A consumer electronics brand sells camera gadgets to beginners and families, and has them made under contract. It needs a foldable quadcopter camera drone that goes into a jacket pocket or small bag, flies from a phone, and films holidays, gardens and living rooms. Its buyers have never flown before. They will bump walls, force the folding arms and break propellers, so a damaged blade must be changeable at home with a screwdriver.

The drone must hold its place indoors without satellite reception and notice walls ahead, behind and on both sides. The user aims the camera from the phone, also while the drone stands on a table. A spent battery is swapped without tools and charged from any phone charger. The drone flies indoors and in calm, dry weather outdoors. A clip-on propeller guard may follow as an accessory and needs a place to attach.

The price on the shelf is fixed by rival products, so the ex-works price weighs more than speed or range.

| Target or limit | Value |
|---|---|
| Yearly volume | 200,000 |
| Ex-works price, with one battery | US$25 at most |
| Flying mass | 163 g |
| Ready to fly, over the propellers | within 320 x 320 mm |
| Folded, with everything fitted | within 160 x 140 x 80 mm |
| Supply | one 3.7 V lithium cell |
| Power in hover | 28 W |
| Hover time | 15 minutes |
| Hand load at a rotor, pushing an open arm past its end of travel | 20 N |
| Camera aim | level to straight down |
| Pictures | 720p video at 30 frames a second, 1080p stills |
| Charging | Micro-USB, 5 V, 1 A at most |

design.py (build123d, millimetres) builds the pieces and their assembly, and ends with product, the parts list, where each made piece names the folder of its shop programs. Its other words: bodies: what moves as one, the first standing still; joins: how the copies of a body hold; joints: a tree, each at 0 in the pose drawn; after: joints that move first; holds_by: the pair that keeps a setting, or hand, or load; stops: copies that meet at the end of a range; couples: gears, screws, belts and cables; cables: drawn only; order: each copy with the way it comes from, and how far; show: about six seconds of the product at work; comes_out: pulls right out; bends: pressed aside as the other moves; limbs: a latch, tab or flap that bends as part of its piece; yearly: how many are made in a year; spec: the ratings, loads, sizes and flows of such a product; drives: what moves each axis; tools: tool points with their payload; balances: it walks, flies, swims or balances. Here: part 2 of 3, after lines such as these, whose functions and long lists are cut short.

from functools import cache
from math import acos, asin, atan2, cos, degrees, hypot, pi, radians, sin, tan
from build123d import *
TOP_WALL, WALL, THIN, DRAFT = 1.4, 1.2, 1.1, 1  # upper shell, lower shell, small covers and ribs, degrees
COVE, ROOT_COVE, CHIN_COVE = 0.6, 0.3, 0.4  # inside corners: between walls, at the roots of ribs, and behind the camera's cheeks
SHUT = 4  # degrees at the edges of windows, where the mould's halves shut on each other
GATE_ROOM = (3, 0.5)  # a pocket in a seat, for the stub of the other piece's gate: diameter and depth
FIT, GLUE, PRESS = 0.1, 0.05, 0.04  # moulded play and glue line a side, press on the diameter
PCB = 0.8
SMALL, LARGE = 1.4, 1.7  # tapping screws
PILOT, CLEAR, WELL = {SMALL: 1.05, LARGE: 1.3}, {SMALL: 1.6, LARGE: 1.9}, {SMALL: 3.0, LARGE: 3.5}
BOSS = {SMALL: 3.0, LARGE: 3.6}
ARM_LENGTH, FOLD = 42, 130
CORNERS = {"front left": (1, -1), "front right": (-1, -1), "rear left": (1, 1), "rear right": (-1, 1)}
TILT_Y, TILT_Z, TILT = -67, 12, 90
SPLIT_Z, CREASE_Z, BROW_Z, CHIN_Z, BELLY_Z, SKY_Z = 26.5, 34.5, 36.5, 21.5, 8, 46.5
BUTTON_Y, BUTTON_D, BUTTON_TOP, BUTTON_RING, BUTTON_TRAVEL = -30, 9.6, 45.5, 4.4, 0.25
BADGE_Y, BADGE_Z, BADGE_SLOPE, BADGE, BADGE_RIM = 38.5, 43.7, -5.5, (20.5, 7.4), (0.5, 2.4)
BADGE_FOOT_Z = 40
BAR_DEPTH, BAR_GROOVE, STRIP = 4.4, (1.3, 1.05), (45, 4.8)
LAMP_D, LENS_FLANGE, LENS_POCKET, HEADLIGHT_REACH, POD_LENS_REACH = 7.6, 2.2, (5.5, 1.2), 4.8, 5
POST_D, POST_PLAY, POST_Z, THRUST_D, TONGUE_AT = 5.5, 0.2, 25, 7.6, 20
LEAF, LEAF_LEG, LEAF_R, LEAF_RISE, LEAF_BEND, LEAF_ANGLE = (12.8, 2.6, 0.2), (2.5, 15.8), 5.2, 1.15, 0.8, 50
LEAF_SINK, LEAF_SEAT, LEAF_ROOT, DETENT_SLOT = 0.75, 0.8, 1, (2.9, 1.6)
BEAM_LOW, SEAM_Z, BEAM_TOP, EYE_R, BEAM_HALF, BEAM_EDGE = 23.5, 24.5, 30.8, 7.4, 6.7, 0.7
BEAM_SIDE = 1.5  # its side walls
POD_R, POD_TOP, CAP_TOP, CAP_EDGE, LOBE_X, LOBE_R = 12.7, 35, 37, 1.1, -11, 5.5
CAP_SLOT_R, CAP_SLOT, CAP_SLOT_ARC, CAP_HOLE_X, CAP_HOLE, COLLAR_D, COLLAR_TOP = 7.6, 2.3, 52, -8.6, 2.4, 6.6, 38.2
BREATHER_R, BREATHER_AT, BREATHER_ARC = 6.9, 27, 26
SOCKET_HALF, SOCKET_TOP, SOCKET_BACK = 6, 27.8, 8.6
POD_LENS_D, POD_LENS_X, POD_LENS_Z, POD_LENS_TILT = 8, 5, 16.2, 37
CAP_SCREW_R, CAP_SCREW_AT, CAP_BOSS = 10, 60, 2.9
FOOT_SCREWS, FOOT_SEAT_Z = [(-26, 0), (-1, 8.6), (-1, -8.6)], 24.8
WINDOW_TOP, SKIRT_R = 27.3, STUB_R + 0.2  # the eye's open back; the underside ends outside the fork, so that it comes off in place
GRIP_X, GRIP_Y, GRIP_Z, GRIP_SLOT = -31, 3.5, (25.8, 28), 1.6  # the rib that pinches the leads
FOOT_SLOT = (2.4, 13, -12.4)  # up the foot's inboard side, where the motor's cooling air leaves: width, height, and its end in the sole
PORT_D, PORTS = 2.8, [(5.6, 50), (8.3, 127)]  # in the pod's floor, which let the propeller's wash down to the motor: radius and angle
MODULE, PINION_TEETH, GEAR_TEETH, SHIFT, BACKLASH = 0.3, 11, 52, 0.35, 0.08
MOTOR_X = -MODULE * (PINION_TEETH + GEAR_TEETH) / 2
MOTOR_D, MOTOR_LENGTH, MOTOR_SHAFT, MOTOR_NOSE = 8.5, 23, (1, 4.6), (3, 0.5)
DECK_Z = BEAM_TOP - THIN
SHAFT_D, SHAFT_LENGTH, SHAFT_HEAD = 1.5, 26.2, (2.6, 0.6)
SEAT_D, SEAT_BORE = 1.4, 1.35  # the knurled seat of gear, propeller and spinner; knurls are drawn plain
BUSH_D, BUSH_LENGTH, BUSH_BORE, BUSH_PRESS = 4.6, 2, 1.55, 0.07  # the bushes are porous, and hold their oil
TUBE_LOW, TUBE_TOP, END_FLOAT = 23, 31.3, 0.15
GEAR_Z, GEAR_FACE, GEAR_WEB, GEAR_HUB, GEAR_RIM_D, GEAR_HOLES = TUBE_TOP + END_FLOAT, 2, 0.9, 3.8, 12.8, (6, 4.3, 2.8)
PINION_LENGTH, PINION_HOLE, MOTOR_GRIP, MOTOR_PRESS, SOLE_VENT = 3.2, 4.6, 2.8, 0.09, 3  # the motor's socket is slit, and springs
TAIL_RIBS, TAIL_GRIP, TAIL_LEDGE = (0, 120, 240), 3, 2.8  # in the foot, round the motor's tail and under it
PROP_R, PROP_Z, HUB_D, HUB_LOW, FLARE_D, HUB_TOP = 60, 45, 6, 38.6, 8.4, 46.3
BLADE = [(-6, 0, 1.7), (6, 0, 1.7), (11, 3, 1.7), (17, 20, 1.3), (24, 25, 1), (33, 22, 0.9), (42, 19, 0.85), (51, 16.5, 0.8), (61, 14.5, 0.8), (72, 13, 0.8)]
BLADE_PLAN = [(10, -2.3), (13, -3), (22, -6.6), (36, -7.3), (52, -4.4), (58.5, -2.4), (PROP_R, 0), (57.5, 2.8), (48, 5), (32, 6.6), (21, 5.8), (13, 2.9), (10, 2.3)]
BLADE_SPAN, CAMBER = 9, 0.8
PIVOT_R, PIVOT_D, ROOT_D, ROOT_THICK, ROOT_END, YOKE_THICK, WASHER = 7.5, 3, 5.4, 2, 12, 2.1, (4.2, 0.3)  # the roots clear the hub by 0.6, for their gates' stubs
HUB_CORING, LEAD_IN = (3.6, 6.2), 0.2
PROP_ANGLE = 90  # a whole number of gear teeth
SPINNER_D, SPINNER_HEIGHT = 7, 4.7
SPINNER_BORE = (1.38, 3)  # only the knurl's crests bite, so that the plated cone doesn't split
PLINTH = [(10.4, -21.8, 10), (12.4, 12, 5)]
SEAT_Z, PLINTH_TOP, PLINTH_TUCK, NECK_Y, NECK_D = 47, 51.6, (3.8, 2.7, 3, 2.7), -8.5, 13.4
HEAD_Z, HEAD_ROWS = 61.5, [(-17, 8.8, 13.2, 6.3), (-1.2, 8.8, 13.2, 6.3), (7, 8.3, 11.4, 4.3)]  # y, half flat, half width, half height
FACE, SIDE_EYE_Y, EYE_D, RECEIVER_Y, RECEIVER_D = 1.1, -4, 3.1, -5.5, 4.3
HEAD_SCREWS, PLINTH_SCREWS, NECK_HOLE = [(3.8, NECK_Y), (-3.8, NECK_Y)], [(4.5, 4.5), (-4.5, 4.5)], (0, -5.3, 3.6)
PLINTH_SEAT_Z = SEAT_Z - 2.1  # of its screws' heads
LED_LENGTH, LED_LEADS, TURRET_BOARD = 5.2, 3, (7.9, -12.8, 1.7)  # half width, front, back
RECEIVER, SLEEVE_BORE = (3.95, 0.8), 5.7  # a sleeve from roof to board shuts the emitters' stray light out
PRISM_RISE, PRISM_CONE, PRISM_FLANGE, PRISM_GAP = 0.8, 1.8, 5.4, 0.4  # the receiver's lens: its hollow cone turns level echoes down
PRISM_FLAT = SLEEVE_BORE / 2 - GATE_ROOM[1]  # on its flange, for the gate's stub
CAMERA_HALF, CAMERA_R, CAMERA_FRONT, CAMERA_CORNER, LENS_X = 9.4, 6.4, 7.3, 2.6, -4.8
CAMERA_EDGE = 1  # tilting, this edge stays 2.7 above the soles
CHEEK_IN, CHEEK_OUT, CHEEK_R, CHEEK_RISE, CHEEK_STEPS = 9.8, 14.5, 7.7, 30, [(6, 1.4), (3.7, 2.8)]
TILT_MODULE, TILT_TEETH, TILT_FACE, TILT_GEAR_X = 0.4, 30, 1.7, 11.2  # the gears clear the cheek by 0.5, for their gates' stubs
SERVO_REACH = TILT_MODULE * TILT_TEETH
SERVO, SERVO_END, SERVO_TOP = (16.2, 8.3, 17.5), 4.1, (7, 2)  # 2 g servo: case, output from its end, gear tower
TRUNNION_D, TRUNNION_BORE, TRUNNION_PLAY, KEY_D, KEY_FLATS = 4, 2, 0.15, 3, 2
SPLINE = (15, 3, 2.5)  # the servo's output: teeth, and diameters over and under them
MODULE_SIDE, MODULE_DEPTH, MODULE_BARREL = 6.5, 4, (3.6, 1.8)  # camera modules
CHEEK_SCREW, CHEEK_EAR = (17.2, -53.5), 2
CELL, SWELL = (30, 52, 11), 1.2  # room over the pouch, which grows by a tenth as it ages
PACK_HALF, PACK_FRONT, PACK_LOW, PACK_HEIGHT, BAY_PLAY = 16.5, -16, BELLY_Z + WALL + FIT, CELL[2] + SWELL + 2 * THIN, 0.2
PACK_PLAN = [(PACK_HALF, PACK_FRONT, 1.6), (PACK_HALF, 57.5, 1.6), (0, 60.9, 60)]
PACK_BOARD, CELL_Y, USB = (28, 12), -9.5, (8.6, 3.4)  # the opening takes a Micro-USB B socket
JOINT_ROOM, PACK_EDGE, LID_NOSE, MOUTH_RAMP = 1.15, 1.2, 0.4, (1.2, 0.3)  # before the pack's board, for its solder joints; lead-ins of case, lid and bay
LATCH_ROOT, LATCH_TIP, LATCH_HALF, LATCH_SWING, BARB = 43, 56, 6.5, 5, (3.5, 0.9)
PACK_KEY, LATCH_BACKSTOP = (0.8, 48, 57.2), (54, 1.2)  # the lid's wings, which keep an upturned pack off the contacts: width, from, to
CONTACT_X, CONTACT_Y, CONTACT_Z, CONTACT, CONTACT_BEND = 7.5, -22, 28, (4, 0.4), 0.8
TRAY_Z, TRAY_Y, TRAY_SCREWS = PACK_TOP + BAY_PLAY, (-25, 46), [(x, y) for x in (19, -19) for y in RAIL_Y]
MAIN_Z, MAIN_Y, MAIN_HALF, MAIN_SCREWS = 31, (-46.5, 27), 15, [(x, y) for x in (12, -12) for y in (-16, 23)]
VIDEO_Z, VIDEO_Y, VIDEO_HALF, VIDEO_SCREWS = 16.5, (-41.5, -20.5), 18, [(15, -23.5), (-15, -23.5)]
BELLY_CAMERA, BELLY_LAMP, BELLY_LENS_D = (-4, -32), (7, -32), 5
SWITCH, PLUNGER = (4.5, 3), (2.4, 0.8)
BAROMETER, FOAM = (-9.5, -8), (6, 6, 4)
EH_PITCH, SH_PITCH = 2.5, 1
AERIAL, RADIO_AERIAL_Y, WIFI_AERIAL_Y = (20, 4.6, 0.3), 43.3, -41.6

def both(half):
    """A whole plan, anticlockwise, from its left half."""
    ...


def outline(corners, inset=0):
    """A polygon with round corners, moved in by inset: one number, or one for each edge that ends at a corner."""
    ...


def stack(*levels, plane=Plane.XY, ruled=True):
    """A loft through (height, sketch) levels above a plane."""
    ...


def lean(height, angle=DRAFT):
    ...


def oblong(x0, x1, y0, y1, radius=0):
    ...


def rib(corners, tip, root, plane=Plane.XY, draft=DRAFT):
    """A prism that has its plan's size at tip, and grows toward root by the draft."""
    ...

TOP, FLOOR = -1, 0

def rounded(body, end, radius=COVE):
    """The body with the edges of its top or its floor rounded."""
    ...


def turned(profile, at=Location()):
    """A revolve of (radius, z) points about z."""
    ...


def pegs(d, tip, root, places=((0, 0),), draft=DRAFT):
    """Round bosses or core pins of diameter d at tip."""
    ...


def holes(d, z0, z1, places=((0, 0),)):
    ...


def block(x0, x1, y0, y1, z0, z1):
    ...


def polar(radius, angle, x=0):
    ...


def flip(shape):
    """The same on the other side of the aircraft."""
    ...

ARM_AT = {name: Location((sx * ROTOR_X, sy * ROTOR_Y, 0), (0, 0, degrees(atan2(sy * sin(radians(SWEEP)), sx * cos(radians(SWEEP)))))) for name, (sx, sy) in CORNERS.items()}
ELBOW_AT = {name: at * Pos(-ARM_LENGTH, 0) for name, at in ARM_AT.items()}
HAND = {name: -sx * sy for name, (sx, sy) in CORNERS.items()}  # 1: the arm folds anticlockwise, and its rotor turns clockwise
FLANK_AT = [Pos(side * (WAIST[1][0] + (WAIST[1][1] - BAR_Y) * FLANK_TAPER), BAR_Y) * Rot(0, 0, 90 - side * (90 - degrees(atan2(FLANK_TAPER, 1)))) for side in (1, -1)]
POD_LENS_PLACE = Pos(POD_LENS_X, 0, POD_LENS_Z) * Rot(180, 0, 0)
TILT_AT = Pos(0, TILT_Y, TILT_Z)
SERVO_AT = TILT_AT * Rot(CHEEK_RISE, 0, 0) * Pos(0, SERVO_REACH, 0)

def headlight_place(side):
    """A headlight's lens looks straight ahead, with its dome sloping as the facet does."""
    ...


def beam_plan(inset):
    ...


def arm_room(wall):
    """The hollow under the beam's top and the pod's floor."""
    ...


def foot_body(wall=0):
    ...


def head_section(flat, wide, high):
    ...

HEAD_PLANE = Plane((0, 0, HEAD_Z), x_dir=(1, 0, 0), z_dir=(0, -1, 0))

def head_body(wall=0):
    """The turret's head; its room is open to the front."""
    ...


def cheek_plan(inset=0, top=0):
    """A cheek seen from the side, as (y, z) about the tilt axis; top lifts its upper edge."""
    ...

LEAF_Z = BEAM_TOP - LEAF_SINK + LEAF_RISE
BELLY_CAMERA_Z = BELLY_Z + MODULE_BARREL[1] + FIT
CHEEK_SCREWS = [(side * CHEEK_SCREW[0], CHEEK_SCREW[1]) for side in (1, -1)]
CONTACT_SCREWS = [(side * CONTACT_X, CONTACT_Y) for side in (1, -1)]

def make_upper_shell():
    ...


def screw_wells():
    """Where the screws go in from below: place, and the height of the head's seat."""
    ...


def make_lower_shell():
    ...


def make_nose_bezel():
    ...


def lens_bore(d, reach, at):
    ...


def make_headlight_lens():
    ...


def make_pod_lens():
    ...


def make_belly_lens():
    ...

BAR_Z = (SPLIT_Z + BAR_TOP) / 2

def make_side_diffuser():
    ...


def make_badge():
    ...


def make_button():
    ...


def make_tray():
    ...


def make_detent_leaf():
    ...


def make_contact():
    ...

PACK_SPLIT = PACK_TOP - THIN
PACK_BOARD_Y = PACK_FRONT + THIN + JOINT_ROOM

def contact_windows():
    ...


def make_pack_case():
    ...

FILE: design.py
def make_pack_lid():
    with BuildPart() as part:
        with BuildSketch(Plane.XY.offset(PACK_SPLIT)):
            add(outline(both(PACK_PLAN)))
            add(outline(oblong(-PACK_HALF - PACK_KEY[0], PACK_HALF + PACK_KEY[0], *PACK_KEY[1:], 0.7)))
            add(outline(oblong(-USB[0] / 2, USB[0] / 2, PACK_BOARD_Y + PCB - 0.3, PACK_BOARD_Y + PCB - 0.3 + USB[1], 0.5)), mode=Mode.SUBTRACT)
        extrude(amount=THIN)
        chamfer(part.edges().group_by(Axis.Y)[0].sort_by(Axis.Z)[-1], LID_NOSE)
        add(contact_windows(), mode=Mode.SUBTRACT)
        # Lips that locate it and take the glue, clear of the cell
        edge = PACK_HALF - THIN - GLUE
        lips = [block(edge - THIN, edge, y0, y1, PACK_SPLIT - THIN, PACK_SPLIT) for y0, y1 in ((PACK_BOARD_Y + PCB + 0.5, CELL_Y - 0.3), (LATCH_ROOT, LATCH_TIP))]
        add(lips + [flip(lip) for lip in lips])
        # A post keeps a thumb from overbending the latch
        add(pegs(2 * THIN, PACK_LOW + THIN + LATCH_BACKSTOP[1], PACK_SPLIT, [(0, LATCH_BACKSTOP[0])]))
    return part.part


# Folding arm and rotor drive

CAP_SCREWS = [polar(CAP_SCREW_R, side * CAP_SCREW_AT) for side in (1, -1)]
FOOT_SPLIT = FOOT_SEAT_Z + THIN
MOTOR_LOW = DECK_Z - MOTOR_LENGTH


def arm_notches():
    """The eye's open back, where the leads pass, and the guard's socket."""
    back = pegs(2 * EYE_R, WINDOW_TOP, BEAM_LOW - 1, [(-ARM_LENGTH, 0)], draft=SHUT)[0] & block(-ARM_LENGTH - 10, -ARM_LENGTH, -10, 10, 0, BEAM_TOP)
    return [back, rib(oblong(SOCKET_BACK, POD_R + 2, -SOCKET_HALF, SOCKET_HALF), SOCKET_TOP, SEAM_Z - 1, draft=SHUT)]


@cache
def make_arm():
    in_deck, top_r, elbow, motor = BEAM_TOP - THIN / 2, POD_R - lean(POD_TOP - SEAM_Z), [(-ARM_LENGTH, 0)], [(MOTOR_X, 0)]
    with BuildPart() as part:
        add(stack((SEAM_Z, beam_plan(0)), (BEAM_TOP - BEAM_EDGE, beam_plan(lean(BEAM_TOP - SEAM_Z))), (BEAM_TOP, beam_plan(BEAM_EDGE + 0.1))))
        add(pegs(2 * top_r, POD_TOP, SEAM_Z) + pegs(2 * LOBE_R, POD_TOP, in_deck, [(LOBE_X, 0)]))
        add(arm_room(THIN), mode=Mode.SUBTRACT)
        # The eye's skirt, whose end meets the open stop
        with BuildSketch(Plane.XY.offset(BEAM_LOW)):
            add(beam_plan(0))
            add(beam_plan(BEAM_SIDE), mode=Mode.SUBTRACT)
            with Locations(*elbow):
                Circle(SKIRT_R, mode=Mode.INTERSECT)
        extrude(amount=SEAM_Z - BEAM_LOW)
        # Gear room, with a flat seat for each of the cap's bosses
        for r, x in ((top_r, 0), (LOBE_R, LOBE_X)):
            add(rounded(pegs(2 * (r - THIN - 0.04), BEAM_TOP, POD_TOP + 1, [(x, 0)])[0], FLOOR), mode=Mode.SUBTRACT)
        add(pegs(CAP_BOSS + FIT, BEAM_TOP, POD_TOP + 1, CAP_SCREWS), mode=Mode.SUBTRACT)
        add(arm_notches(), mode=Mode.SUBTRACT)
        add(rib(oblong(SOCKET_BACK - THIN, SOCKET_BACK - FIT, -8.7, 8.7), SEAM_Z, in_deck))
        # Hinge hub, shaft tube, motor socket and screw bosses
        add(pegs(POST_D + POST_PLAY + 2 * THIN, BEAM_LOW, in_deck, elbow) + pegs(BUSH_D + 2 * THIN, TUBE_LOW, in_deck) + pegs(BOSS[SMALL], FOOT_SPLIT, in_deck, FOOT_SCREWS))
        add(pegs(BUSH_D + 2 * THIN, TUBE_TOP, in_deck) + pegs(MOTOR_D + 2 * THIN, SEAM_Z + FIT, in_deck, motor))
        add(rib(oblong(MOTOR_X - 3, MOTOR_X + 1, -BEAM_HALF + 0.6, BEAM_HALF - 0.6), SEAM_Z + FIT, in_deck))
        add(holes(MOTOR_D - MOTOR_PRESS, SEAM_Z, DECK_Z, motor) + holes(BUSH_D - BUSH_PRESS, TUBE_LOW, TUBE_LOW + BUSH_LENGTH) + holes(BUSH_D - BUSH_PRESS, TUBE_TOP - BUSH_LENGTH, TUBE_TOP), mode=Mode.SUBTRACT)
        add(pegs(MOTOR_D - MOTOR_PRESS, DECK_Z - MOTOR_GRIP, SEAM_Z, motor, draft=1.2) + holes(PINION_HOLE, DECK_Z - 1, POD_TOP, motor), mode=Mode.SUBTRACT)
        add([peg for end in (TUBE_LOW, TUBE_TOP) for peg in pegs(BUSH_D - 1.4, (TUBE_LOW + TUBE_TOP) / 2, end, draft=2)], mode=Mode.SUBTRACT)
        add(rib(oblong(MOTOR_X - MOTOR_D, MOTOR_X - MOTOR_D / 2 + 1, -1.6, 1.6), DECK_Z, SEAM_Z), mode=Mode.SUBTRACT)  # relief slot and way for the leads
        add(pegs(POST_D + POST_PLAY, BEAM_LOW, BEAM_TOP + 1, elbow), mode=Mode.SUBTRACT)
        add(holes(PILOT[SMALL], SEAM_Z, DECK_Z, FOOT_SCREWS) + holes(CLEAR[SMALL], DECK_Z - 1, POD_TOP, CAP_SCREWS), mode=Mode.SUBTRACT)
        add(holes(PORT_D, DECK_Z - 1, POD_TOP, [polar(radius, side * angle) for radius, angle in PORTS for side in (1, -1)]), mode=Mode.SUBTRACT)
        # The rib that pinches the leads, with a slot for either hand
        add(rib(oblong(GRIP_X - THIN / 2, GRIP_X + THIN / 2, 0.4 - BEAM_HALF, BEAM_HALF - 0.4), GRIP_Z[0], in_deck))
        add([rib(oblong(GRIP_X - THIN, GRIP_X + THIN, y - GRIP_SLOT / 2, y + GRIP_SLOT / 2), GRIP_Z[1], SEAM_Z) for y in (GRIP_Y, -GRIP_Y)], mode=Mode.SUBTRACT)
        # Detent slots, open and folded either way, and the two breathers
        with BuildSketch(Plane.XY.offset(DECK_Z)):
            with Locations(*[Pos(polar(LEAF_R, angle, -ARM_LENGTH)) * Rot(0, 0, angle) for angle in (180, 180 - FOLD, 180 + FOLD)]):
                Rectangle(*DETENT_SLOT)
            for side in (1, -1):
                add(arc_slot(LOBE_X, BREATHER_R, 180 + side * BREATHER_AT, BREATHER_ARC, THIN))
        extrude(amount=THIN, mode=Mode.SUBTRACT)
    return part.part


def arc_slot(x, radius, middle, arc, width):
    with BuildSketch() as sketch:
        with BuildLine(mode=Mode.PRIVATE) as path:
            CenterArc((x, 0), radius, middle - arc / 2, arc)
        SlotArc(path.line.edge(), width)
    return sketch.sketch


def foot_slot():
    width, high, end = FOOT_SLOT
    return rib(oblong(end - 6, end, -width / 2, width / 2), high, -1)


@cache
def make_arm_underside():
    r, low, grip = MOTOR_D / 2 + 0.05, MOTOR_LOW - 0.05, MOTOR_LOW + TAIL_GRIP
    tail = turned([(0, low), (r, low), (r + 0.05, grip), (r + 0.7, grip + 2), (0, grip + 2)])
    with BuildPart() as part:
        with BuildSketch(Plane.XY.offset(BEAM_LOW)):
            add(beam_plan(0))
            with Locations((-ARM_LENGTH, 0)):
                Circle(SKIRT_R + FIT, mode=Mode.SUBTRACT)
            Circle(POD_R)
        extrude(amount=SEAM_Z - BEAM_LOW)
        add(foot_body())
        add(foot_body(THIN), mode=Mode.SUBTRACT)
        # Lips inside the beam, ribs that centre and carry the motor's tail, and sunk screw seats
        lips = [rib(oblong(-33, -17, *sorted((side * (BEAM_HALF - BEAM_SIDE - THIN), side * (BEAM_HALF - BEAM_SIDE)))), SEAM_Z + THIN, SEAM_Z - 0.5) for side in (1, -1)]
        ledges = [Pos(MOTOR_X, 0) * Rot(0, 0, angle) * (rib(oblong(TAIL_LEDGE, 9, -THIN / 2, THIN / 2), grip + 1.5, 0) - tail) for angle in TAIL_RIBS]
        seats = pegs(WELL[SMALL] + 2 * THIN, FOOT_SPLIT, SEAM_Z / 2, FOOT_SCREWS[1:])
        add([*lips, *pegs(WELL[SMALL] + 2 * THIN, FOOT_SPLIT, SEAM_Z - 0.5, FOOT_SCREWS[:1])])
        add([inner & foot_body(THIN / 2) for inner in ledges + seats])
        add([seat.split(Plane.XY.offset(BEAM_LOW)) for seat in seats])
        add(pegs(WELL[SMALL], FOOT_SEAT_Z, SEAM_Z / 2, FOOT_SCREWS), mode=Mode.SUBTRACT)
        add([*holes(CLEAR[SMALL], FOOT_SEAT_Z - 1, FOOT_SPLIT + 1, FOOT_SCREWS), *holes(SOLE_VENT, -1, 2 * THIN, [(MOTOR_X, 0)]), foot_slot(), lens_bore(POD_LENS_D, POD_LENS_REACH, POD_LENS_PLACE)], mode=Mode.SUBTRACT)
    return part.part


def cap_body(wall=0):
    top_r, band = POD_R - lean(POD_TOP - SEAM_Z), POD_TOP + 0.5
    with BuildPart() as part:
        for r, x in ((top_r, 0), (LOBE_R, LOBE_X)):
            edge = [(r - wall * 1.1, POD_TOP), (r - wall * 1.1 - CAP_EDGE * 0.6, CAP_TOP - wall)] if wall else [(r, POD_TOP), (r - 0.03, band), (r - CAP_EDGE, CAP_TOP)]
            add(turned([(0, POD_TOP), *edge, (0, CAP_TOP - wall)], Pos(x, 0)))
    return part.part


def make_pod_cap():
    with BuildPart() as part:
        add(cap_body())
        add(turned([(0, CAP_TOP), (COLLAR_D / 2 + 0.3, CAP_TOP), (COLLAR_D / 2, CAP_TOP + 0.3), (COLLAR_D / 2 - 0.05, COLLAR_TOP), (0, COLLAR_TOP)]))
        add(cap_body(THIN), mode=Mode.SUBTRACT)
        add(pegs(CAP_BOSS, BEAM_TOP, CAP_TOP - THIN / 2, CAP_SCREWS))
        add(holes(PILOT[SMALL], BEAM_TOP, BEAM_TOP + 4, CAP_SCREWS) + holes(COLLAR_D - 2 * THIN, POD_TOP, COLLAR_TOP), mode=Mode.SUBTRACT)
        with BuildSketch(Plane.XY.offset(POD_TOP)):
            for angle in (0, 120, 240):
                add(arc_slot(0, CAP_SLOT_R, angle, CAP_SLOT_ARC, CAP_SLOT))
            with Locations((CAP_HOLE_X, 0)):
                Circle(CAP_HOLE / 2)
        extrude(amount=5, mode=Mode.SUBTRACT)
    return part.part


def teeth(module, count, shift=0, addendum=1):
    """An involute gear's outline at 20 degrees, with a tooth on +x."""
    pitch, alpha = module * count / 2, radians(20)
    base, root, tip = pitch * cos(alpha), pitch - module * (1.25 - shift), pitch + module * (addendum + shift)
    involute = lambda a: tan(a) - a
    half = lambda r: degrees((module * (pi / 2 + 2 * shift * tan(alpha)) - BACKLASH / 2) / (2 * pitch) + involute(alpha) - involute(acos(min(base / r, 1))))
    low, step, edges = max(base, root), 360 / count, []
    radii = (low, (low + tip) / 2, tip)
    for k in range(count):
        rise, fall = ([Vector(polar(r, k * step + side * half(r))) for r in radii] for side in (-1, 1))
        start, end, following = (Vector(polar(root, k * step + a)) for a in (-half(low), half(low), step - half(low)))
        edges += [Edge.make_three_point_arc(*rise), Edge.make_line(rise[-1], fall[-1]), Edge.make_three_point_arc(*fall), Edge.make_line(end, following)]
        if low > root:
            edges += [Edge.make_line(start, rise[0]), Edge.make_line(fall[0], end)]
    return Face(Wire(edges))


def keyed(d, flats):
    """A round section with two flats."""
    with BuildSketch() as sketch:
        Circle(d / 2)
        Rectangle(flats, 2 * d, mode=Mode.INTERSECT)
    return sketch.sketch


def splined(under=0):
    """The servo's spline, made smaller by under."""
    count, over, root = SPLINE
    with BuildSketch() as sketch:
        Polygon(*[polar((d - under) / 2, 360 * (k + share) / count) for k in range(count) for d, share in ((root, -0.4), (over, -0.12), (over, 0.12), (root, 0.4))], align=None)
    return sketch.sketch


def make_pinion():
    with BuildPart() as part:
        with BuildSketch():
            add(teeth(MODULE, PINION_TEETH, SHIFT, 0.9))
            Circle((MOTOR_SHAFT[0] - PRESS) / 2, mode=Mode.SUBTRACT)
        extrude(amount=PINION_LENGTH)
    return part.part


GEAR_RIM_Z, GEAR_HEIGHT = 0.6, HUB_LOW - GEAR_Z


def seat_bore(low, high):
    """A bore for the shaft's knurl, with a lead-in at its lower end."""
    return turned([(0, low), (SEAT_BORE / 2 + LEAD_IN, low), (SEAT_BORE / 2, low + LEAD_IN), (SEAT_BORE / 2, high), (0, high)])


def make_spur_gear():
    """Its hub runs up through the cap to the propeller's hub, so that a push on the propeller goes straight into the upper bush."""
    count, circle, hole = GEAR_HOLES
    with BuildPart() as part:
        with BuildSketch(Plane.XY.offset(GEAR_RIM_Z)):
            add(teeth(MODULE, GEAR_TEETH, -SHIFT))
            with PolarLocations(circle, count):
                Circle(hole / 2, mode=Mode.SUBTRACT)
        extrude(amount=GEAR_FACE)
        under, over = (GEAR_RIM_Z + (GEAR_FACE + side * GEAR_WEB) / 2 for side in (-1, 1))
        add(holes(GEAR_RIM_D, 0, under) + holes(GEAR_RIM_D, over, GEAR_HEIGHT), mode=Mode.SUBTRACT)
        add(holes(GEAR_HUB, 0, over) + pegs(GEAR_HUB - 2 * lean(GEAR_HEIGHT - over), GEAR_HEIGHT, over))
        add(seat_bore(0, GEAR_HEIGHT), mode=Mode.SUBTRACT)
    return part.part


SHAFT_Z = TUBE_LOW - END_FLOAT / 2
JOURNAL = TUBE_TOP - SHAFT_Z


def make_rotor_shaft():
    d, high = SHAFT_HEAD
    with BuildPart() as part:
        with BuildSketch(Plane.XZ):
            Polygon((0, -high), (d / 2 - 0.2, -high), (d / 2, 0.2 - high), (d / 2, 0), (SHAFT_D / 2, 0), (SHAFT_D / 2, JOURNAL), (SEAT_D / 2, JOURNAL + 0.2),
                    (SEAT_D / 2, SHAFT_LENGTH - 0.3), (SEAT_D / 2 - 0.15, SHAFT_LENGTH), (0, SHAFT_LENGTH), align=None)
        revolve(axis=Axis.Z)
    return part.part


BUSH_CHAMFER = (0.2, 0.15)  # and the flat that it ends in


def make_bush():
    (edge, flat), r, bore = BUSH_CHAMFER, BUSH_D / 2, BUSH_BORE
    with BuildPart() as part:
        with BuildSketch(Plane.XZ):
            Polygon((bore / 2, 0), (r, 0), (r, BUSH_LENGTH - edge), (r - flat, BUSH_LENGTH - edge), (r - flat - edge, BUSH_LENGTH), (bore / 2, BUSH_LENGTH), align=None)
        revolve(axis=Axis.Z)
    return part.part


def blade_line(angle, lift, bulge=0):
    """The control points of a parabolic camber line across the blade, from its trailing end, as (y, z)."""
    slope, camber = tan(radians(angle)), CAMBER * min(angle / 20, 1)
    return [(y, PROP_Z + y * slope + lift + (2 * bulge + camber if not y else -camber)) for y in (-BLADE_SPAN, 0, BLADE_SPAN)]


def blade_section(angle, thick):
    edge = 0.32 / cos(radians(angle))
    back, face = (blade_line(angle, side * edge, side * (thick / 2 / cos(radians(angle)) - edge)) for side in (1, -1))
    with BuildSketch() as sketch:
        with BuildLine():
            Bezier(*face)
            Line(face[2], back[2])
            Bezier(*back[::-1])
            Line(back[0], face[0])
        make_face()
    return sketch.sketch


YOKE_TOP, PIVOT_TOP = PROP_Z - ROOT_THICK / 2 - FIT, PROP_Z + ROOT_THICK / 2 + FIT
PIVOTS = [(side * PIVOT_R, 0) for side in (1, -1)]


def make_propeller_hub():
    r, (inner, outer) = FLARE_D / 2, HUB_CORING
    with BuildPart() as part:
        add(turned([(0, HUB_LOW), (HUB_D / 2 - 0.1, HUB_LOW), (HUB_D / 2, YOKE_TOP - 1.5), (r, YOKE_TOP), (r, HUB_TOP - 0.4), (r - 0.4, HUB_TOP), (0, HUB_TOP)]))
        # The yoke, with a post for each blade, which its screw bottoms on
        with BuildSketch(Plane.XY.offset(YOKE_TOP)):
            SlotCenterToCenter(2 * PIVOT_R, ROOT_D)
        extrude(amount=-YOKE_THICK)
        add([turned([(0, YOKE_TOP), (PIVOT_D / 2, YOKE_TOP), (PIVOT_D / 2, PIVOT_TOP - FIT), (PIVOT_D / 2 - FIT, PIVOT_TOP), (0, PIVOT_TOP)], Pos(x, y)) for x, y in PIVOTS])
        with BuildSketch(Plane.XY.offset(HUB_TOP)):
            Circle(outer / 2)
            Circle(inner / 2, mode=Mode.SUBTRACT)
        extrude(amount=YOKE_TOP - HUB_TOP, mode=Mode.SUBTRACT)
        mouth = HUB_LOW + GATE_ROOM[1]
        add([*pegs(GATE_ROOM[0], mouth, HUB_LOW), seat_bore(mouth, HUB_TOP), *holes(PILOT[SMALL], HUB_LOW, HUB_TOP, PIVOTS)], mode=Mode.SUBTRACT)
    return part.part


@cache
def make_propeller_ccw():
    """One blade, about the rotor's axis."""
    with BuildPart() as part:
        with BuildSketch(Plane.XY.offset(PROP_Z)):
            with BuildLine():
                Spline(*BLADE_PLAN)
                Line(BLADE_PLAN[-1], BLADE_PLAN[0])
            make_face()
        extrude(amount=10, both=True)
        add(stack(*[(r, blade_section(angle, thick)) for r, angle, thick in BLADE], plane=Plane.YZ, ruled=False), mode=Mode.INTERSECT)
        with BuildSketch(Plane.XY.offset(PROP_Z)):
            with Locations(PIVOTS[0]):
                Circle(ROOT_D / 2)
                Rectangle(ROOT_END - PIVOT_R, ROOT_D, align=(Align.MIN, Align.CENTER))
                Circle(PIVOT_D / 2 + FIT, mode=Mode.SUBTRACT)
        extrude(amount=ROOT_THICK / 2, both=True)
    return part.part


def make_propeller_cw():
    with BuildPart() as part:
        add(make_propeller_ccw())
        mirror(about=Plane.XZ, mode=Mode.REPLACE)
    return part.part


def make_spinner():
    socket, deep = SPINNER_BORE[0] / 2, SPINNER_BORE[1]
    with BuildPart() as part:
        with BuildSketch(Plane.XZ):
            with BuildLine():
                Polyline((0.35, SPINNER_HEIGHT), (0, SPINNER_HEIGHT), (0, deep + 0.2), (socket, deep), (socket, 0.2), (socket + 0.2, 0), (SPINNER_D / 2, 0))
                ThreePointArc((SPINNER_D / 2, 0), (SPINNER_D * 0.35, SPINNER_HEIGHT * 0.52), (0.35, SPINNER_HEIGHT))
            make_face()
        revolve(axis=Axis.Z)
    return part.part


# Turret

HEAD_LOW, HEAD_TOP, HEAD_FRONT = HEAD_Z - HEAD_ROWS[0][3], HEAD_Z + HEAD_ROWS[0][3], HEAD_ROWS[0][0]
TURRET_BOARD_Z = HEAD_Z - 0.25 - PCB
EYE_AT = [Pos(0, HEAD_FRONT - FACE + LED_LENGTH, HEAD_Z) * Rot(90, 0, 0), Pos(0, HEAD_ROWS[2][0] - LED_LENGTH, HEAD_Z) * Rot(-90, 0, 0),
          *[Pos(side * (HEAD_ROWS[0][2] - LED_LENGTH), SIDE_EYE_Y, HEAD_Z) * Rot(0, 0, side * 90) * Rot(90, 0, 0) for side in (1, -1)]]


def plinth_body(wall=0):
    share = 1 - wall / (PLINTH_TOP - SEAT_Z)
    with BuildPart() as part:
        plinth = stack((SEAT_Z, outline(both(PLINTH), 0.15 + wall * 1.25)), (PLINTH_TOP - wall, outline(both(PLINTH), [tuck * share + wall * 1.25 for tuck in PLINTH_TUCK])))
        for body in (plinth, *pegs(NECK_D - 2 * wall, HEAD_LOW - wall, PLINTH_TOP - 2, [(0, NECK_Y)])):
            add(rounded(body, TOP) if wall else body)
    return part.part


def make_turret_base():
    with BuildPart() as part:
        add(plinth_body())
        fillet(part.faces().filter_by(Plane.XY).sort_by(Axis.Z)[1].inner_wires()[0].edges(), COVE)
        add([plinth_body(THIN), *pegs(WELL[LARGE] - FIT, HEAD_LOW - THIN, PLINTH_TOP, HEAD_SCREWS)], mode=Mode.SUBTRACT)
        add(pegs(BOSS[SMALL], SEAT_Z, PLINTH_TOP - THIN / 2, PLINTH_SCREWS))
        add(holes(PILOT[SMALL], SEAT_Z, PLINTH_TOP - THIN, PLINTH_SCREWS) + holes(CLEAR[LARGE], PLINTH_TOP, HEAD_Z, HEAD_SCREWS) + holes(NECK_HOLE[2], PLINTH_TOP, HEAD_Z, [NECK_HOLE[:2]]), mode=Mode.SUBTRACT)
    return part.part


def eye_bores():
    return [at * turned([(0, 1.5), (EYE_D / 2, 1.5), (EYE_D / 2, LED_LENGTH - 0.6), (EYE_D / 2 + 1, LED_LENGTH + 0.4), (0, LED_LENGTH + 0.4)]) for at in EYE_AT]


def head_half(keep):
    # The head parts at the height of its emitters
    with BuildPart() as part:
        add(head_body())
        add([head_body(THIN), *eye_bores()[1:]], mode=Mode.SUBTRACT)
        split(bisect_by=Plane.XY.offset(HEAD_Z), keep=keep)
    return part.part


def make_turret_top():
    board_top, in_roof, receiver = TURRET_BOARD_Z + PCB, HEAD_TOP - THIN / 2, [(0, RECEIVER_Y)]
    with BuildPart() as part:
        add(head_half(Keep.TOP))
        add(pegs(BOSS[LARGE], board_top, in_roof, HEAD_SCREWS) + pegs(SLEEVE_BORE + 2 * THIN + 0.2, board_top, in_roof, receiver))
        add(holes(PILOT[LARGE], TURRET_BOARD_Z, HEAD_TOP - THIN, HEAD_SCREWS) + holes(RECEIVER_D, HEAD_Z, HEAD_TOP + 1, receiver), mode=Mode.SUBTRACT)
        add(pegs(SLEEVE_BORE, HEAD_TOP - THIN, TURRET_BOARD_Z, receiver), mode=Mode.SUBTRACT)
    return part.part


def make_receiver_lens():
    """A light guide, with the top of its flange on z = 0."""
    r, flange, top, foot = RECEIVER_D / 2 - GLUE, PRISM_FLANGE / 2, THIN + PRISM_RISE, TURRET_BOARD_Z + PCB + RECEIVER[1] + PRISM_GAP - (HEAD_TOP - THIN)
    with BuildPart() as part:
        with BuildSketch(Plane.XZ):
            Polygon((0, foot), (r - lean(foot), foot), (r, -THIN), (flange, -THIN), (flange, 0), (r, 0), (r, top), (PRISM_CONE, top), (0, top - PRISM_CONE), align=None)
        revolve(axis=Axis.Z)
        split(bisect_by=Plane.YZ.offset(PRISM_FLAT), keep=Keep.BOTTOM)
    return part.part

def make_turret_bottom():
    with BuildPart() as part:
        add(head_half(Keep.BOTTOM))
        add(pegs(BOSS[LARGE] + 0.2, TURRET_BOARD_Z, HEAD_LOW + THIN / 2, HEAD_SCREWS))
        add(holes(CLEAR[LARGE], HEAD_LOW, HEAD_Z, HEAD_SCREWS) + holes(NECK_HOLE[2], HEAD_LOW, HEAD_Z, [NECK_HOLE[:2]]), mode=Mode.SUBTRACT)
    return part.part


def make_turret_face():
    _, flat, wide, high = HEAD_ROWS[0]
    section = lambda inset: head_section(flat - inset * 0.25, wide - inset, high - inset)
    with BuildPart() as part:
        add(stack((-HEAD_FRONT, section(0)), (FACE - HEAD_FRONT - 0.2, section(0.05)), (FACE - HEAD_FRONT + 0.2, section(0.45)), plane=HEAD_PLANE))
        add(stack((FACE - HEAD_FRONT - 0.1, section(1.5)), (FACE - HEAD_FRONT + 0.3, section(1.1)), plane=HEAD_PLANE), mode=Mode.SUBTRACT)
        add(stack((-HEAD_FRONT - 1.2, section(THIN + FIT)), (-HEAD_FRONT, section(THIN + GLUE)), plane=HEAD_PLANE))
        add([stack((-HEAD_FRONT - 2, section(2 * THIN + FIT)), (-HEAD_FRONT, section(2 * THIN + FIT + 0.05)), plane=HEAD_PLANE), eye_bores()[0]], mode=Mode.SUBTRACT)
    return part.part


# Nose camera. Its pieces lie about the tilt axis.

SERVO_PLACE = Rot(CHEEK_RISE, 0, 0) * Pos(0, SERVO_REACH, 0)
WINDOW_Y = 0.9 - CAMERA_FRONT
CAMERA_PIN = (4.5, 0)
ALONG_X = Plane.YZ.location


def camera_section(inset, high=CAMERA_R):
    return outline(oblong(-CAMERA_HALF, CAMERA_HALF, -high, high, min(CAMERA_CORNER, high - 0.4)), inset)


def trunnions():
    """Both trunnions, which the camera's two halves share: the left one carries the gear, the right one is hollow."""
    wall, face, end = CAMERA_HALF - 0.7, CHEEK_IN - FIT, CHEEK_IN + THIN + 0.25
    journal = turned([(0, wall), (TRUNNION_D / 2 + 0.7, wall), (TRUNNION_D / 2 + 0.7, face), (TRUNNION_D / 2, face), (TRUNNION_D / 2, end), (0, end)], ALONG_X)
    key = stack(*[(x, keyed(KEY_D, KEY_FLATS)) for x in (wall, TILT_GEAR_X + TILT_FACE)], plane=Plane.YZ)
    return [journal + key, flip(journal)]


def lead_bore():
    return ALONG_X * holes(TRUNNION_BORE, -CHEEK_OUT, 1.5 - CAMERA_HALF)[0]


def make_camera_housing():
    behind, pocket = -WINDOW_Y - THIN, MODULE_SIDE / 2 + FIT
    with BuildPart() as part:
        add(stack((0, camera_section(0)), (CAMERA_FRONT, camera_section(lean(CAMERA_FRONT))), plane=Plane.XZ))
        fillet(part.faces().sort_by(Axis.Y)[0].edges(), CAMERA_EDGE)
        add([half.split(Plane.XZ) for half in trunnions()])
        add([stack((-1, camera_section(THIN)), (behind, camera_section(THIN + lean(behind))), plane=Plane.XZ), lead_bore(),
             stack((-WINDOW_Y, camera_section(THIN + FIT)), (CAMERA_FRONT + 1, camera_section(THIN + FIT)), plane=Plane.XZ)], mode=Mode.SUBTRACT)
        # The module's fence, and the socket of the back's pin
        add([rib(oblong(LENS_X + pocket, LENS_X + pocket + THIN, -pocket, pocket), behind - 1.5, behind + 0.5, Plane.XZ), Plane.XZ * pegs(3.4, 0, behind + 0.5, [CAMERA_PIN])[0]])
        add([Plane.XZ * holes(1.4 + 2 * GLUE, 0, 2.5, [CAMERA_PIN])[0], Plane.XZ * holes(MODULE_BARREL[0] + 2 * FIT, 1, CAMERA_FRONT, [(LENS_X, 0)])[0]], mode=Mode.SUBTRACT)
        add(Plane.XZ * pegs(GATE_ROOM[0], -WINDOW_Y - GATE_ROOM[1], CAMERA_FRONT, [CAMERA_PIN])[0], mode=Mode.SUBTRACT)
    return part.part


def camera_back_body(wall=0):
    rows = [(0, 0), (2, 0.1), (3.9, 0.3), (5.5, 0.7)]  # depth, and how far the sides have come in
    return stack(*[(-y * (1 - wall / 5.5), camera_section(wall + side, (CAMERA_R ** 2 - y * y) ** 0.5 + side - y * 0.03)) for y, side in rows], plane=Plane.XZ, ruled=False)


def make_camera_back():
    with BuildPart() as part:
        add(camera_back_body())
        add([half.split(Plane.XZ, keep=Keep.BOTTOM) for half in trunnions()])
        add([camera_back_body(THIN), lead_bore()], mode=Mode.SUBTRACT)
        add(Plane.XZ * turned([(0, 1.8), (0.5, 1.8), (0.7, 1.5), (0.7, 0), (1.2, 0), (1.3, -5), (0, -5)], Pos(CAMERA_PIN)))
    return part.part


def make_camera_window():
    with BuildPart() as part:
        add(stack((-WINDOW_Y, camera_section(THIN + FIT + GLUE)), (THIN - WINDOW_Y, camera_section(THIN + FIT + GLUE)), plane=Plane.XZ))
        add(Plane.XZ * turned([(0, -WINDOW_Y), (MODULE_BARREL[0] / 2 + 0.05, -WINDOW_Y), (MODULE_BARREL[0] / 2 + 0.05, 0.7 - WINDOW_Y), (MODULE_BARREL[0] / 2 + 0.35, THIN - WINDOW_Y), (0, THIN - WINDOW_Y)], Pos(LENS_X, 0)), mode=Mode.SUBTRACT)
    return part.part


def bracket(output_hole):
    """The left half: the cheek's inner wall, and half of the servo's cradle."""
    half, end = SERVO[1] / 2 + FIT, -SERVO_END - FIT
    cradle = [(end - THIN, -half - THIN, 1), (7.4, -half - THIN, 0), (7.4, -half, 0), (end, -half, 0), (end, half, 0), (7.4, half, 0), (7.4, half + THIN, 0), (end - THIN, half + THIN, 1)]
    with BuildPart() as part:
        add(stack(*[(x, cheek_plan(THIN + GLUE, -0.05)) for x in (CHEEK_IN, CHEEK_IN + THIN)], plane=Plane.YZ))
        add(SERVO_PLACE * rib(cradle, 0, CHEEK_IN, Plane.YZ))
        add(ALONG_X * holes(TRUNNION_D + TRUNNION_PLAY, CHEEK_IN - 0.1, CHEEK_OUT)[0], mode=Mode.SUBTRACT)
        if output_hole:
            # A ring round the servo's gear tower keeps the gears' centre distance
            tower, start = SERVO_TOP[0] + GLUE, CHEEK_IN - SERVO_TOP[1] + FIT
            add(SERVO_PLACE * ALONG_X * holes(tower + 2 * (THIN + 2 * FIT), start, CHEEK_IN)[0])
            add(SERVO_PLACE * ALONG_X * turned([(0, start), (tower / 2 + 0.3, start), (tower / 2, start + 0.3), (tower / 2, CHEEK_IN), (0, CHEEK_IN)]), mode=Mode.SUBTRACT)
            add(SERVO_PLACE * ALONG_X * holes(SPLINE[1] + 6 * FIT, CHEEK_IN - 0.1, CHEEK_OUT)[0], mode=Mode.SUBTRACT)
    return part.part


def make_bracket_left():
    return bracket(output_hole=True)


def make_bracket_right():
    with BuildPart() as part:
        add(bracket(output_hole=False))
        mirror(about=Plane.YZ, mode=Mode.REPLACE)
    return part.part


def cheek_discs(wall=0):
    (big, low), (small, high) = CHEEK_STEPS
    start, low, high, edge = CHEEK_OUT - 1.5, CHEEK_OUT + low - wall, CHEEK_OUT + high - wall, 0.05 if wall else 0.4
    big, small = big - wall, small - wall
    return turned([(0, start), (big + 0.05, start), (big, low - edge), (big - edge, low), (small, low), (small - 0.03, high - edge), (small - 0.03 - edge, high), (0, high)], ALONG_X)


@cache
def make_cheek_left():
    top, (x, y) = CHIN_Z - TILT_Z, (CHEEK_SCREW[0], CHEEK_SCREW[1] - TILT_Y)
    with BuildPart() as part:
        add(stack((CHEEK_IN, cheek_plan(0)), (CHEEK_OUT - 0.4, cheek_plan(0.06)), (CHEEK_OUT, cheek_plan(0.45)), plane=Plane.YZ))
        add(cheek_discs().split(Plane.YZ.offset(CHEEK_OUT - 0.5)))
        add([stack((CHEEK_IN, cheek_plan(THIN, 2)), (CHEEK_OUT - THIN, cheek_plan(THIN + 0.04, 2)), plane=Plane.YZ)], mode=Mode.SUBTRACT)
        add(cheek_discs(THIN), mode=Mode.SUBTRACT)
        add(block(0, CHEEK_OUT - THIN, 2.2, 5, top - 1.2, top + 1), mode=Mode.SUBTRACT)
        # The forked ear under the chin
        with BuildSketch(Plane.XY.offset(top - CHEEK_EAR)):
            add(outline([(CHEEK_OUT - 0.5, y - 3.6, 0), (x + 1.8, y - 2.4, 0.6), (x + 1.8, y + 2.4, 0.6), (CHEEK_OUT - 0.5, y + 3.6, 0)]))
            with Locations((x + 2, y)):
                SlotCenterToCenter(4, CLEAR[SMALL], mode=Mode.SUBTRACT)
        extrude(amount=CHEEK_EAR)
    return part.part


def make_cheek_right():
    with BuildPart() as part:
        add(make_cheek_left())
        mirror(about=Plane.YZ, mode=Mode.REPLACE)
    return part.part


def tilt_gear(bore):
    with BuildPart() as part:
        with BuildSketch():
            add(teeth(TILT_MODULE, TILT_TEETH))
            add(bore, mode=Mode.SUBTRACT)
        extrude(amount=TILT_FACE)
    return part.part


def make_tilt_gear():
    return tilt_gear(keyed(KEY_D - PRESS, KEY_FLATS - PRESS))


def make_servo_gear():
    return tilt_gear(splined(PRESS))


# Circuit boards, bare, with their undersides on z = 0

def board(corners, screws=(), d=SMALL):
    with BuildPart() as part:
        with BuildSketch():
            add(outline(corners))
            if screws:
                with Locations(*screws):
                    Circle(CLEAR[d] / 2, mode=Mode.SUBTRACT)
        extrude(amount=PCB)
    return part.part


MAIN_PLAN = oblong(-MAIN_HALF, MAIN_HALF, *MAIN_Y, 2)
VIDEO_PLAN = oblong(-VIDEO_HALF, VIDEO_HALF, *VIDEO_Y, 1.5)
TURRET_PLAN = oblong(-TURRET_BOARD[0], TURRET_BOARD[0], *TURRET_BOARD[1:], 1)
STRIP_PLAN = oblong(-STRIP[0] / 2, STRIP[0] / 2, 1.6 - STRIP[1], 1.6, 0.5)
PACK_BOARD_PLAN = oblong(-PACK_BOARD[0] / 2, PACK_BOARD[0] / 2, 0, PACK_BOARD[1], 0.5)


def make_main_board():
    return board(MAIN_PLAN, MAIN_SCREWS)


def make_video_board():
    return board(VIDEO_PLAN, VIDEO_SCREWS)


def make_turret_board():
    return board(TURRET_PLAN, HEAD_SCREWS, LARGE)


def make_light_strip():
    return board(STRIP_PLAN)


def make_pack_board():
    return board(PACK_BOARD_PLAN)


def make_lamp_board():
    with BuildPart() as part:
        with BuildSketch():
            Circle(LAMP_D / 2)
        extrude(amount=PCB)
    return part.part


def make_foam():
    with BuildPart() as part:
        with BuildSketch():
            RectangleRounded(*FOAM[:2], 0.5)
        extrude(amount=FOAM[2])
    return part.part


# Bought parts

def make_screw(d, length):
    head, high = 1.9 * d, 0.83 * d
    with BuildPart() as part:
        add(turned([(0, -length), (0.1 * d, -length), (d / 2, 0.8 * d - length), (d / 2, 0), (head / 2, 0), (head / 2, 0.58 * high), (0.35 * head, high), (0, high)]))
        with BuildSketch(Plane.XY.offset(high)):
            Rectangle(d, d / 4)
            Rectangle(d / 4, d)
        extrude(amount=-high / 2, mode=Mode.SUBTRACT)
    return part.part


def make_blade_screw():
    with BuildPart() as part:
        add([make_screw(SMALL, 4), *holes(WASHER[0], 0, WASHER[1])])
    return part.part


def make_motor():
    """Coreless 8523 motor, with its front face on z = 0."""
    r, bore, (nose, high) = MOTOR_D / 2, MOTOR_SHAFT[0] / 2 + 0.02, MOTOR_NOSE
    return turned([(0, -MOTOR_LENGTH), (r - 0.2, -MOTOR_LENGTH), (r, 0.2 - MOTOR_LENGTH), (r, -0.3), (r - 0.3, 0), (nose / 2, 0), (nose / 2, high), (bore, high), (bore, 2 - MOTOR_LENGTH), (0, 2 - MOTOR_LENGTH)])


def make_motor_shaft():
    d, out = MOTOR_SHAFT
    return turned([(0, 2.05 - MOTOR_LENGTH), (d / 2, 2.05 - MOTOR_LENGTH), (d / 2, out - 0.15), (d / 2 - 0.15, out), (0, out)])


SERVO_X = CHEEK_IN - 0.05


def make_servo():
    """2 g servo, with its output along x."""
    long, wide, high = SERVO
    with BuildPart() as part:
        with BuildSketch(Plane.YZ.offset(-SERVO_X)):
            add(outline(oblong(-SERVO_END, long - SERVO_END, -wide / 2, wide / 2, 0.6)))
        extrude(amount=high)
        add(ALONG_X * holes(SERVO_TOP[0], 0, SERVO_X)[0])
        add(ALONG_X * holes(SPLINE[1] + 0.06, SERVO_X - 5, SERVO_X)[0], mode=Mode.SUBTRACT)
    return part.part


def make_servo_output():
    with BuildPart() as part:
        add(ALONG_X * holes(SPLINE[1], SERVO_X - 4.95, TILT_GEAR_X)[0])
        extrude(Plane.YZ.offset(TILT_GEAR_X) * splined(), amount=TILT_FACE)
    return part.part


def make_camera_module():
    """It looks along z; its shoulder is on z = 0."""
    d, high = MODULE_BARREL
    with BuildPart() as part:
        Box(MODULE_SIDE, MODULE_SIDE, MODULE_DEPTH, align=(Align.CENTER, Align.CENTER, Align.MAX))
        add(turned([(0, 0), (d / 2, 0), (d / 2, high), (d / 2 - 0.4, high), (0.9, high - 0.4), (0.5, high - 0.2), (0, high - 0.15)]))
    return part.part


def make_aerial():
    with BuildPart() as part:
        with BuildSketch():
            RectangleRounded(*AERIAL[:2], 0.5)
        extrude(amount=AERIAL[2])
    return part.part


def make_cell():
    with BuildPart() as part:
        Box(*CELL, align=(Align.CENTER, Align.MIN, Align.MIN))
        fillet(part.edges().filter_by(Axis.Y), 1.5)
    return part.part


def make_led():
    with BuildPart() as part:
        add(turned([(0, 0), (1.9, 0), (1.9, 1), (1.5, 1), (1.5, LED_LENGTH), (0, LED_LENGTH)]))
        fillet(part.edges().sort_by(Axis.Z)[-1], 1.45)
        Box(3, 0.5, LED_LEADS, align=(Align.CENTER, Align.CENTER, Align.MAX))
    return part.part


def make_receiver():
    side, high = RECEIVER
    with BuildPart() as part:
        Box(side, side, high, align=(Align.CENTER, Align.CENTER, Align.MIN))
    return part.part


def make_switch():
    side, high = SWITCH
    with BuildPart() as part:
        Box(side, side, high, align=(Align.CENTER, Align.CENTER, Align.MIN))
        add(holes(PLUNGER[0] + FIT, high - 2 - BUTTON_TRAVEL, high), mode=Mode.SUBTRACT)
    return part.part


def make_plunger():
    return holes(PLUNGER[0], SWITCH[1] - 2, SWITCH[1] + PLUNGER[1])[0]


# Where the copies go

ARMS, NUMBER = list(ARM_AT.values()), {name: k + 1 for k, name in enumerate(CORNERS)}
ROTOR_AT = {name: at * Rot(0, 0, HAND[name] * PROP_ANGLE) for name, at in ARM_AT.items()}
BLADE_AT = {name: [at, at * Rot(0, 0, 180)] for name, at in ROTOR_AT.items()}
MOTOR_AT = [at * Pos(MOTOR_X, 0, DECK_Z) for at in ARMS]
UP = Rot(180, 0, 0)  # a screw that goes in from below
HEADLIGHT_AT = [headlight_place(side) for side in (1, -1)]
BELLY_LENS_AT = Pos(*BELLY_LAMP, BELLY_Z) * UP
POD_LENS_AT = [at * POD_LENS_PLACE for at in ARMS]
LAMP_AT = [*[at * Pos(0, 0, -POD_LENS_REACH - PCB) for at in POD_LENS_AT], *[at * Pos(0, 0, -HEADLIGHT_REACH - LENS_FLANGE - PCB) for at in HEADLIGHT_AT],
           BELLY_LENS_AT * Pos(0, 0, -WALL - LENS_FLANGE - PCB), Pos(0, BADGE_Y, BADGE_FOOT_Z - PCB)]
STRIP_AT = [at * Pos(-BAR_DEPTH - PCB, 0, BAR_Z) * ALONG_X for at in FLANK_AT]
PACK_BOARD_AT = Plane((0, PACK_BOARD_Y, PACK_LOW + THIN), x_dir=(-1, 0, 0), z_dir=(0, 1, 0)).location
CONTACT_AT = [Pos(x, y, CONTACT_Z) * Rot(0, 0, 90) for x, y in CONTACT_SCREWS]
MAIN_AT, VIDEO_AT, TURRET_BOARD_AT = Pos(0, 0, MAIN_Z), Pos(0, 0, VIDEO_Z), Pos(0, 0, TURRET_BOARD_Z)
AERIAL_AT = [Pos(0, RADIO_AERIAL_Y, TRAY_Z + THIN), Pos(0, WIFI_AERIAL_Y, BELLY_Z + WALL)]
SWITCH_AT = Pos(0, BUTTON_Y, MAIN_Z + PCB)
SMALL_SCREWS = {
    "cap": [at * Pos(x, y, DECK_Z) * UP for at in ARMS for x, y in CAP_SCREWS],
    "foot": [at * Pos(x, y, FOOT_SEAT_Z) * UP for at in ARMS for x, y in FOOT_SCREWS],
    "tray": [Pos(x, y, TRAY_Z + THIN) for x, y in TRAY_SCREWS],
    "contact": [Pos(x, y, CONTACT_Z + CONTACT[1]) for x, y in CONTACT_SCREWS],
    "main": [Pos(x, y, MAIN_Z + PCB) for x, y in MAIN_SCREWS],
    "video": [Pos(x, y, VIDEO_Z + PCB) for x, y in VIDEO_SCREWS]}
LONG_SCREWS = [*[Pos(x, y, CHIN_Z - CHEEK_EAR) * UP for x, y in CHEEK_SCREWS], *[Pos(x, y, PLINTH_SEAT_Z) * UP for x, y in PLINTH_SCREWS]]

if __name__ == "__main__":
    headlight_lens, pod_lens, lamp_board, diffuser, strip = make_headlight_lens(), make_pod_lens(), make_lamp_board(), make_side_diffuser(), make_light_strip()
    arm, underside, cap, leaf, bush, shaft = make_arm(), make_arm_underside(), make_pod_cap(), make_detent_leaf(), make_bush(), make_rotor_shaft()
    motor, motor_shaft, pinion, gear, spinner = make_motor(), make_motor_shaft(), make_pinion(), make_spur_gear(), make_spinner()
    propeller_cw, propeller_ccw, contact, led, camera = make_propeller_cw(), make_propeller_ccw(), make_contact(), make_led(), make_camera_module()
    aerial, small_screw, long_screw, shell_screw, turret_screw = make_aerial(), make_screw(SMALL, 4), make_screw(SMALL, 5), make_screw(LARGE, 6), make_screw(LARGE, 12)
    hub, blade_screw = make_propeller_hub(), make_blade_screw()
    assembly = Compound(children=[
        Location() * make_lower_shell(),  # Lower shell-1
        Location() * make_upper_shell(),  # Upper shell-1
        Location() * make_nose_bezel(),  # Nose bezel-1
        *[at * headlight_lens for at in HEADLIGHT_AT],  # Headlight lens
        BELLY_LENS_AT * make_belly_lens(),  # Belly lens-1
        *[at * pod_lens for at in POD_LENS_AT],  # Pod lens
        *[at * lamp_board for at in LAMP_AT],  # Lamp board
        *[at * diffuser for at in FLANK_AT],  # Side diffuser
        *[at * strip for at in STRIP_AT],  # Light strip
        Location() * make_badge(),  # Badge-1
        Pos(0, BUTTON_Y) * make_button(),  # Power button-1
        SWITCH_AT * make_switch(),  # Power switch-1
        SWITCH_AT * make_plunger(),  # Switch plunger-1
        Location() * make_tray(),  # Tray-1
        *[at * contact for at in CONTACT_AT],  # Battery contact
        MAIN_AT * make_main_board(),  # Main board-1
        Pos(*BAROMETER, MAIN_Z + PCB) * make_foam(),  # Barometer foam-1
        VIDEO_AT * make_video_board(),  # Video board-1
        *[at * aerial for at in AERIAL_AT],  # Aerial
        Location() * make_pack_case(),  # Pack case-1
        Location() * make_pack_lid(),  # Pack lid-1
        Pos(0, CELL_Y, PACK_LOW + THIN) * make_cell(),  # Cell-1
        PACK_BOARD_AT * make_pack_board(),  # Pack board-1
        *[at * Pos(-LEAF_R, 0, LEAF_Z) * Rot(0, 0, 90) * leaf for at in ELBOW_AT.values()],  # Detent leaf
        *[at * arm for at in ARMS],  # Arm
        *[at * underside for at in ARMS],  # Arm underside
        *[at * cap for at in ARMS],  # Pod cap
        *[at * place * bush for at in ARMS for place in (Pos(0, 0, TUBE_LOW), Pos(0, 0, TUBE_TOP) * UP)],  # Bush
        *[at * motor for at in MOTOR_AT],  # Motor
        *[at * motor_shaft for at in MOTOR_AT],  # Motor shaft
        *[at * Pos(0, 0, MOTOR_SHAFT[1] - PINION_LENGTH) * Rot(0, 0, 180) * pinion for at in MOTOR_AT],  # Pinion
        *[at * Pos(0, 0, SHAFT_Z) * shaft for at in ROTOR_AT.values()],  # Rotor shaft
        *[at * Pos(0, 0, GEAR_Z) * gear for at in ROTOR_AT.values()],  # Spur gear
        *[at * hub for at in ROTOR_AT.values()],  # Propeller hub
        *[at * propeller_cw for name, pair in BLADE_AT.items() for at in pair if HAND[name] > 0],  # Propeller CW
        *[at * propeller_ccw for name, pair in BLADE_AT.items() for at in pair if HAND[name] < 0],  # Propeller CCW
        *[at * Pos(PIVOT_R, 0, PIVOT_TOP) * blade_screw for pair in BLADE_AT.values() for at in pair],  # Blade screw
        *[at * Pos(0, 0, HUB_TOP) * spinner for at in ROTOR_AT.values()],  # Spinner
        Location() * make_turret_base(),  # Turret base-1
        Location() * make_turret_bottom(),  # Turret bottom-1
        Location() * make_turret_top(),  # Turret top-1
        Location() * make_turret_face(),  # Turret face-1
        TURRET_BOARD_AT * make_turret_board(),  # Turret board-1
        *[at * led for at in EYE_AT],  # Infrared emitter
        Pos(0, RECEIVER_Y, TURRET_BOARD_Z + PCB) * make_receiver(),  # Infrared receiver-1
        Pos(0, RECEIVER_Y, HEAD_TOP - THIN) * make_receiver_lens(),  # Receiver lens-1
        TILT_AT * make_bracket_left(),  # Bracket left-1
        TILT_AT * make_bracket_right(),  # Bracket right-1
        TILT_AT * make_cheek_left(),  # Cheek left-1
        TILT_AT * make_cheek_right(),  # Cheek right-1
        SERVO_AT * make_servo(),  # Servo-1
        SERVO_AT * make_servo_output(),  # Servo output-1
        TILT_AT * Pos(TILT_GEAR_X, 0, 0) * ALONG_X * make_tilt_gear(),  # Tilt gear-1
        SERVO_AT * Pos(TILT_GEAR_X, 0, 0) * ALONG_X * make_servo_gear(),  # Servo gear-1
        TILT_AT * make_camera_housing(),  # Camera housing-1
        TILT_AT * make_camera_back(),  # Camera back-1
        TILT_AT * make_camera_window(),  # Camera window-1
        TILT_AT * Pos(LENS_X, WINDOW_Y + THIN, 0) * Rot(90, 0, 0) * camera,  # Camera module-1
        Pos(*BELLY_CAMERA, BELLY_CAMERA_Z) * UP * camera,  # Camera module-2
        *[at * small_screw for places in SMALL_SCREWS.values() for at in places],  # Small screw
        *[at * long_screw for at in LONG_SCREWS],  # Long screw
        *[Pos(*place, seat) * UP * shell_screw for place, seat in screw_wells()],  # Shell screw
        *[Pos(x, y, HEAD_LOW - THIN) * UP * turret_screw for x, y in HEAD_SCREWS],  # Turret screw
    ])


def copies(piece, *numbers):
    return [f"{piece}-{n}" for n in numbers]


def screws(kind, arm=None):
    """The small screws of one kind, or those of them on one arm."""
    kinds = list(SMALL_SCREWS)
    first, count = sum(len(SMALL_SCREWS[k]) for k in kinds[:kinds.index(kind)]) + 1, len(SMALL_SCREWS[kind])
    names = copies("Small screw", *range(first, first + count))
    return names[(arm - 1) * count // 4:arm * count // 4] if arm else names


def spot(at, x=0, y=0, z=0):
    return [round(v, 3) for v in (at * Pos(x, y, z)).position]


def heading(at, x=0, y=0, z=1):
    return [round(a - b, 4) for a, b in zip((at * Pos(x, y, z)).position, at.position)]


# Wiring
# Leads that pass a bore are threaded before their plug or their solder joint is made. Plugs aren't drawn: leads end on their sockets' floors

MOTOR_WIRE, LAMP_WIRE, SIGNAL_WIRE, CELL_WIRE, FEED_WIRE, CAMERA_LEAD, COAX = 0.8, 0.4, 0.6, 1.6, 1.2, 0.8, 0.8
BEND = 3.3  # radius, in diameters
LOOP_LOW, LOOP_HIGH = 38.6, 41.6  # service loops over the main board: every lead from the upper shell reaches its socket with the shells 40 apart
MAIN_TOP, VIDEO_TOP, SH_STEP = MAIN_Z + PCB, VIDEO_Z + PCB, (SH_PITCH, 0, 0)


def way(body, *corners, at=Location(), side=1):
    """A lead's corners as (body, place), given in the frame at; side = -1 mirrors them in its y."""
    return [(body, (at * Pos(x, side * y, z)).position) for x, y, z in corners]


def fixed(*corners, side=1):
    """Corners in the fuselage, on its left or its right."""
    return way("fuselage", *[(side * x, y, z) for x, y, z in corners])


def lead(d, colour, corners):
    """One lead, with its corners rounded."""
    spots = [place for _, place in corners]
    legs = [b - a for a, b in zip(spots, spots[1:])]
    cuts = [0, *[BEND * d * tan(radians(a.get_angle(b)) / 2) for a, b in zip(legs, legs[1:])], 0]
    through = []
    for k, leg in enumerate(legs):
        share, along = min(1, leg.length / (cuts[k] + cuts[k + 1] + 1e-6)), leg.normalized()
        start, end = spots[k] + along * cuts[k] * share, spots[k + 1] - along * cuts[k + 1] * share
        ends = [(k, start), (k + 1, end)] if (end - start).length > 0.3 else [(k, (start + end) / 2 if 0 < k < len(legs) - 1 else end if k else start)]
        through += [[corners[n][0], [round(v, 3) for v in place], [round(v, 4) for v in along]] for n, place in ends]
    return {"d": d, "finish": f"{colour} rubber", "through": through}


def ribbon(d, colours, corners, first, last):
    """Leads side by side. first and last: the step from one lead to the next at the ribbon's two ends."""
    spots, steps = [place for _, place in corners], [Vector(first)] * 2
    for before, here, after in zip(spots[1:], spots[2:], spots[3:-1]):
        across = ((here - before).normalized() + (after - here).normalized()).cross(Vector(0, 0, 1)).normalized() * d * 1.1
        steps.append(across if across.dot(steps[-1]) >= 0 else -across)
    steps += [Vector(last)] * 2
    return [lead(d, colour, [(body, place + step * (k - (len(colours) - 1) / 2)) for (body, place), step in zip(corners, steps)]) for k, colour in enumerate(colours)]
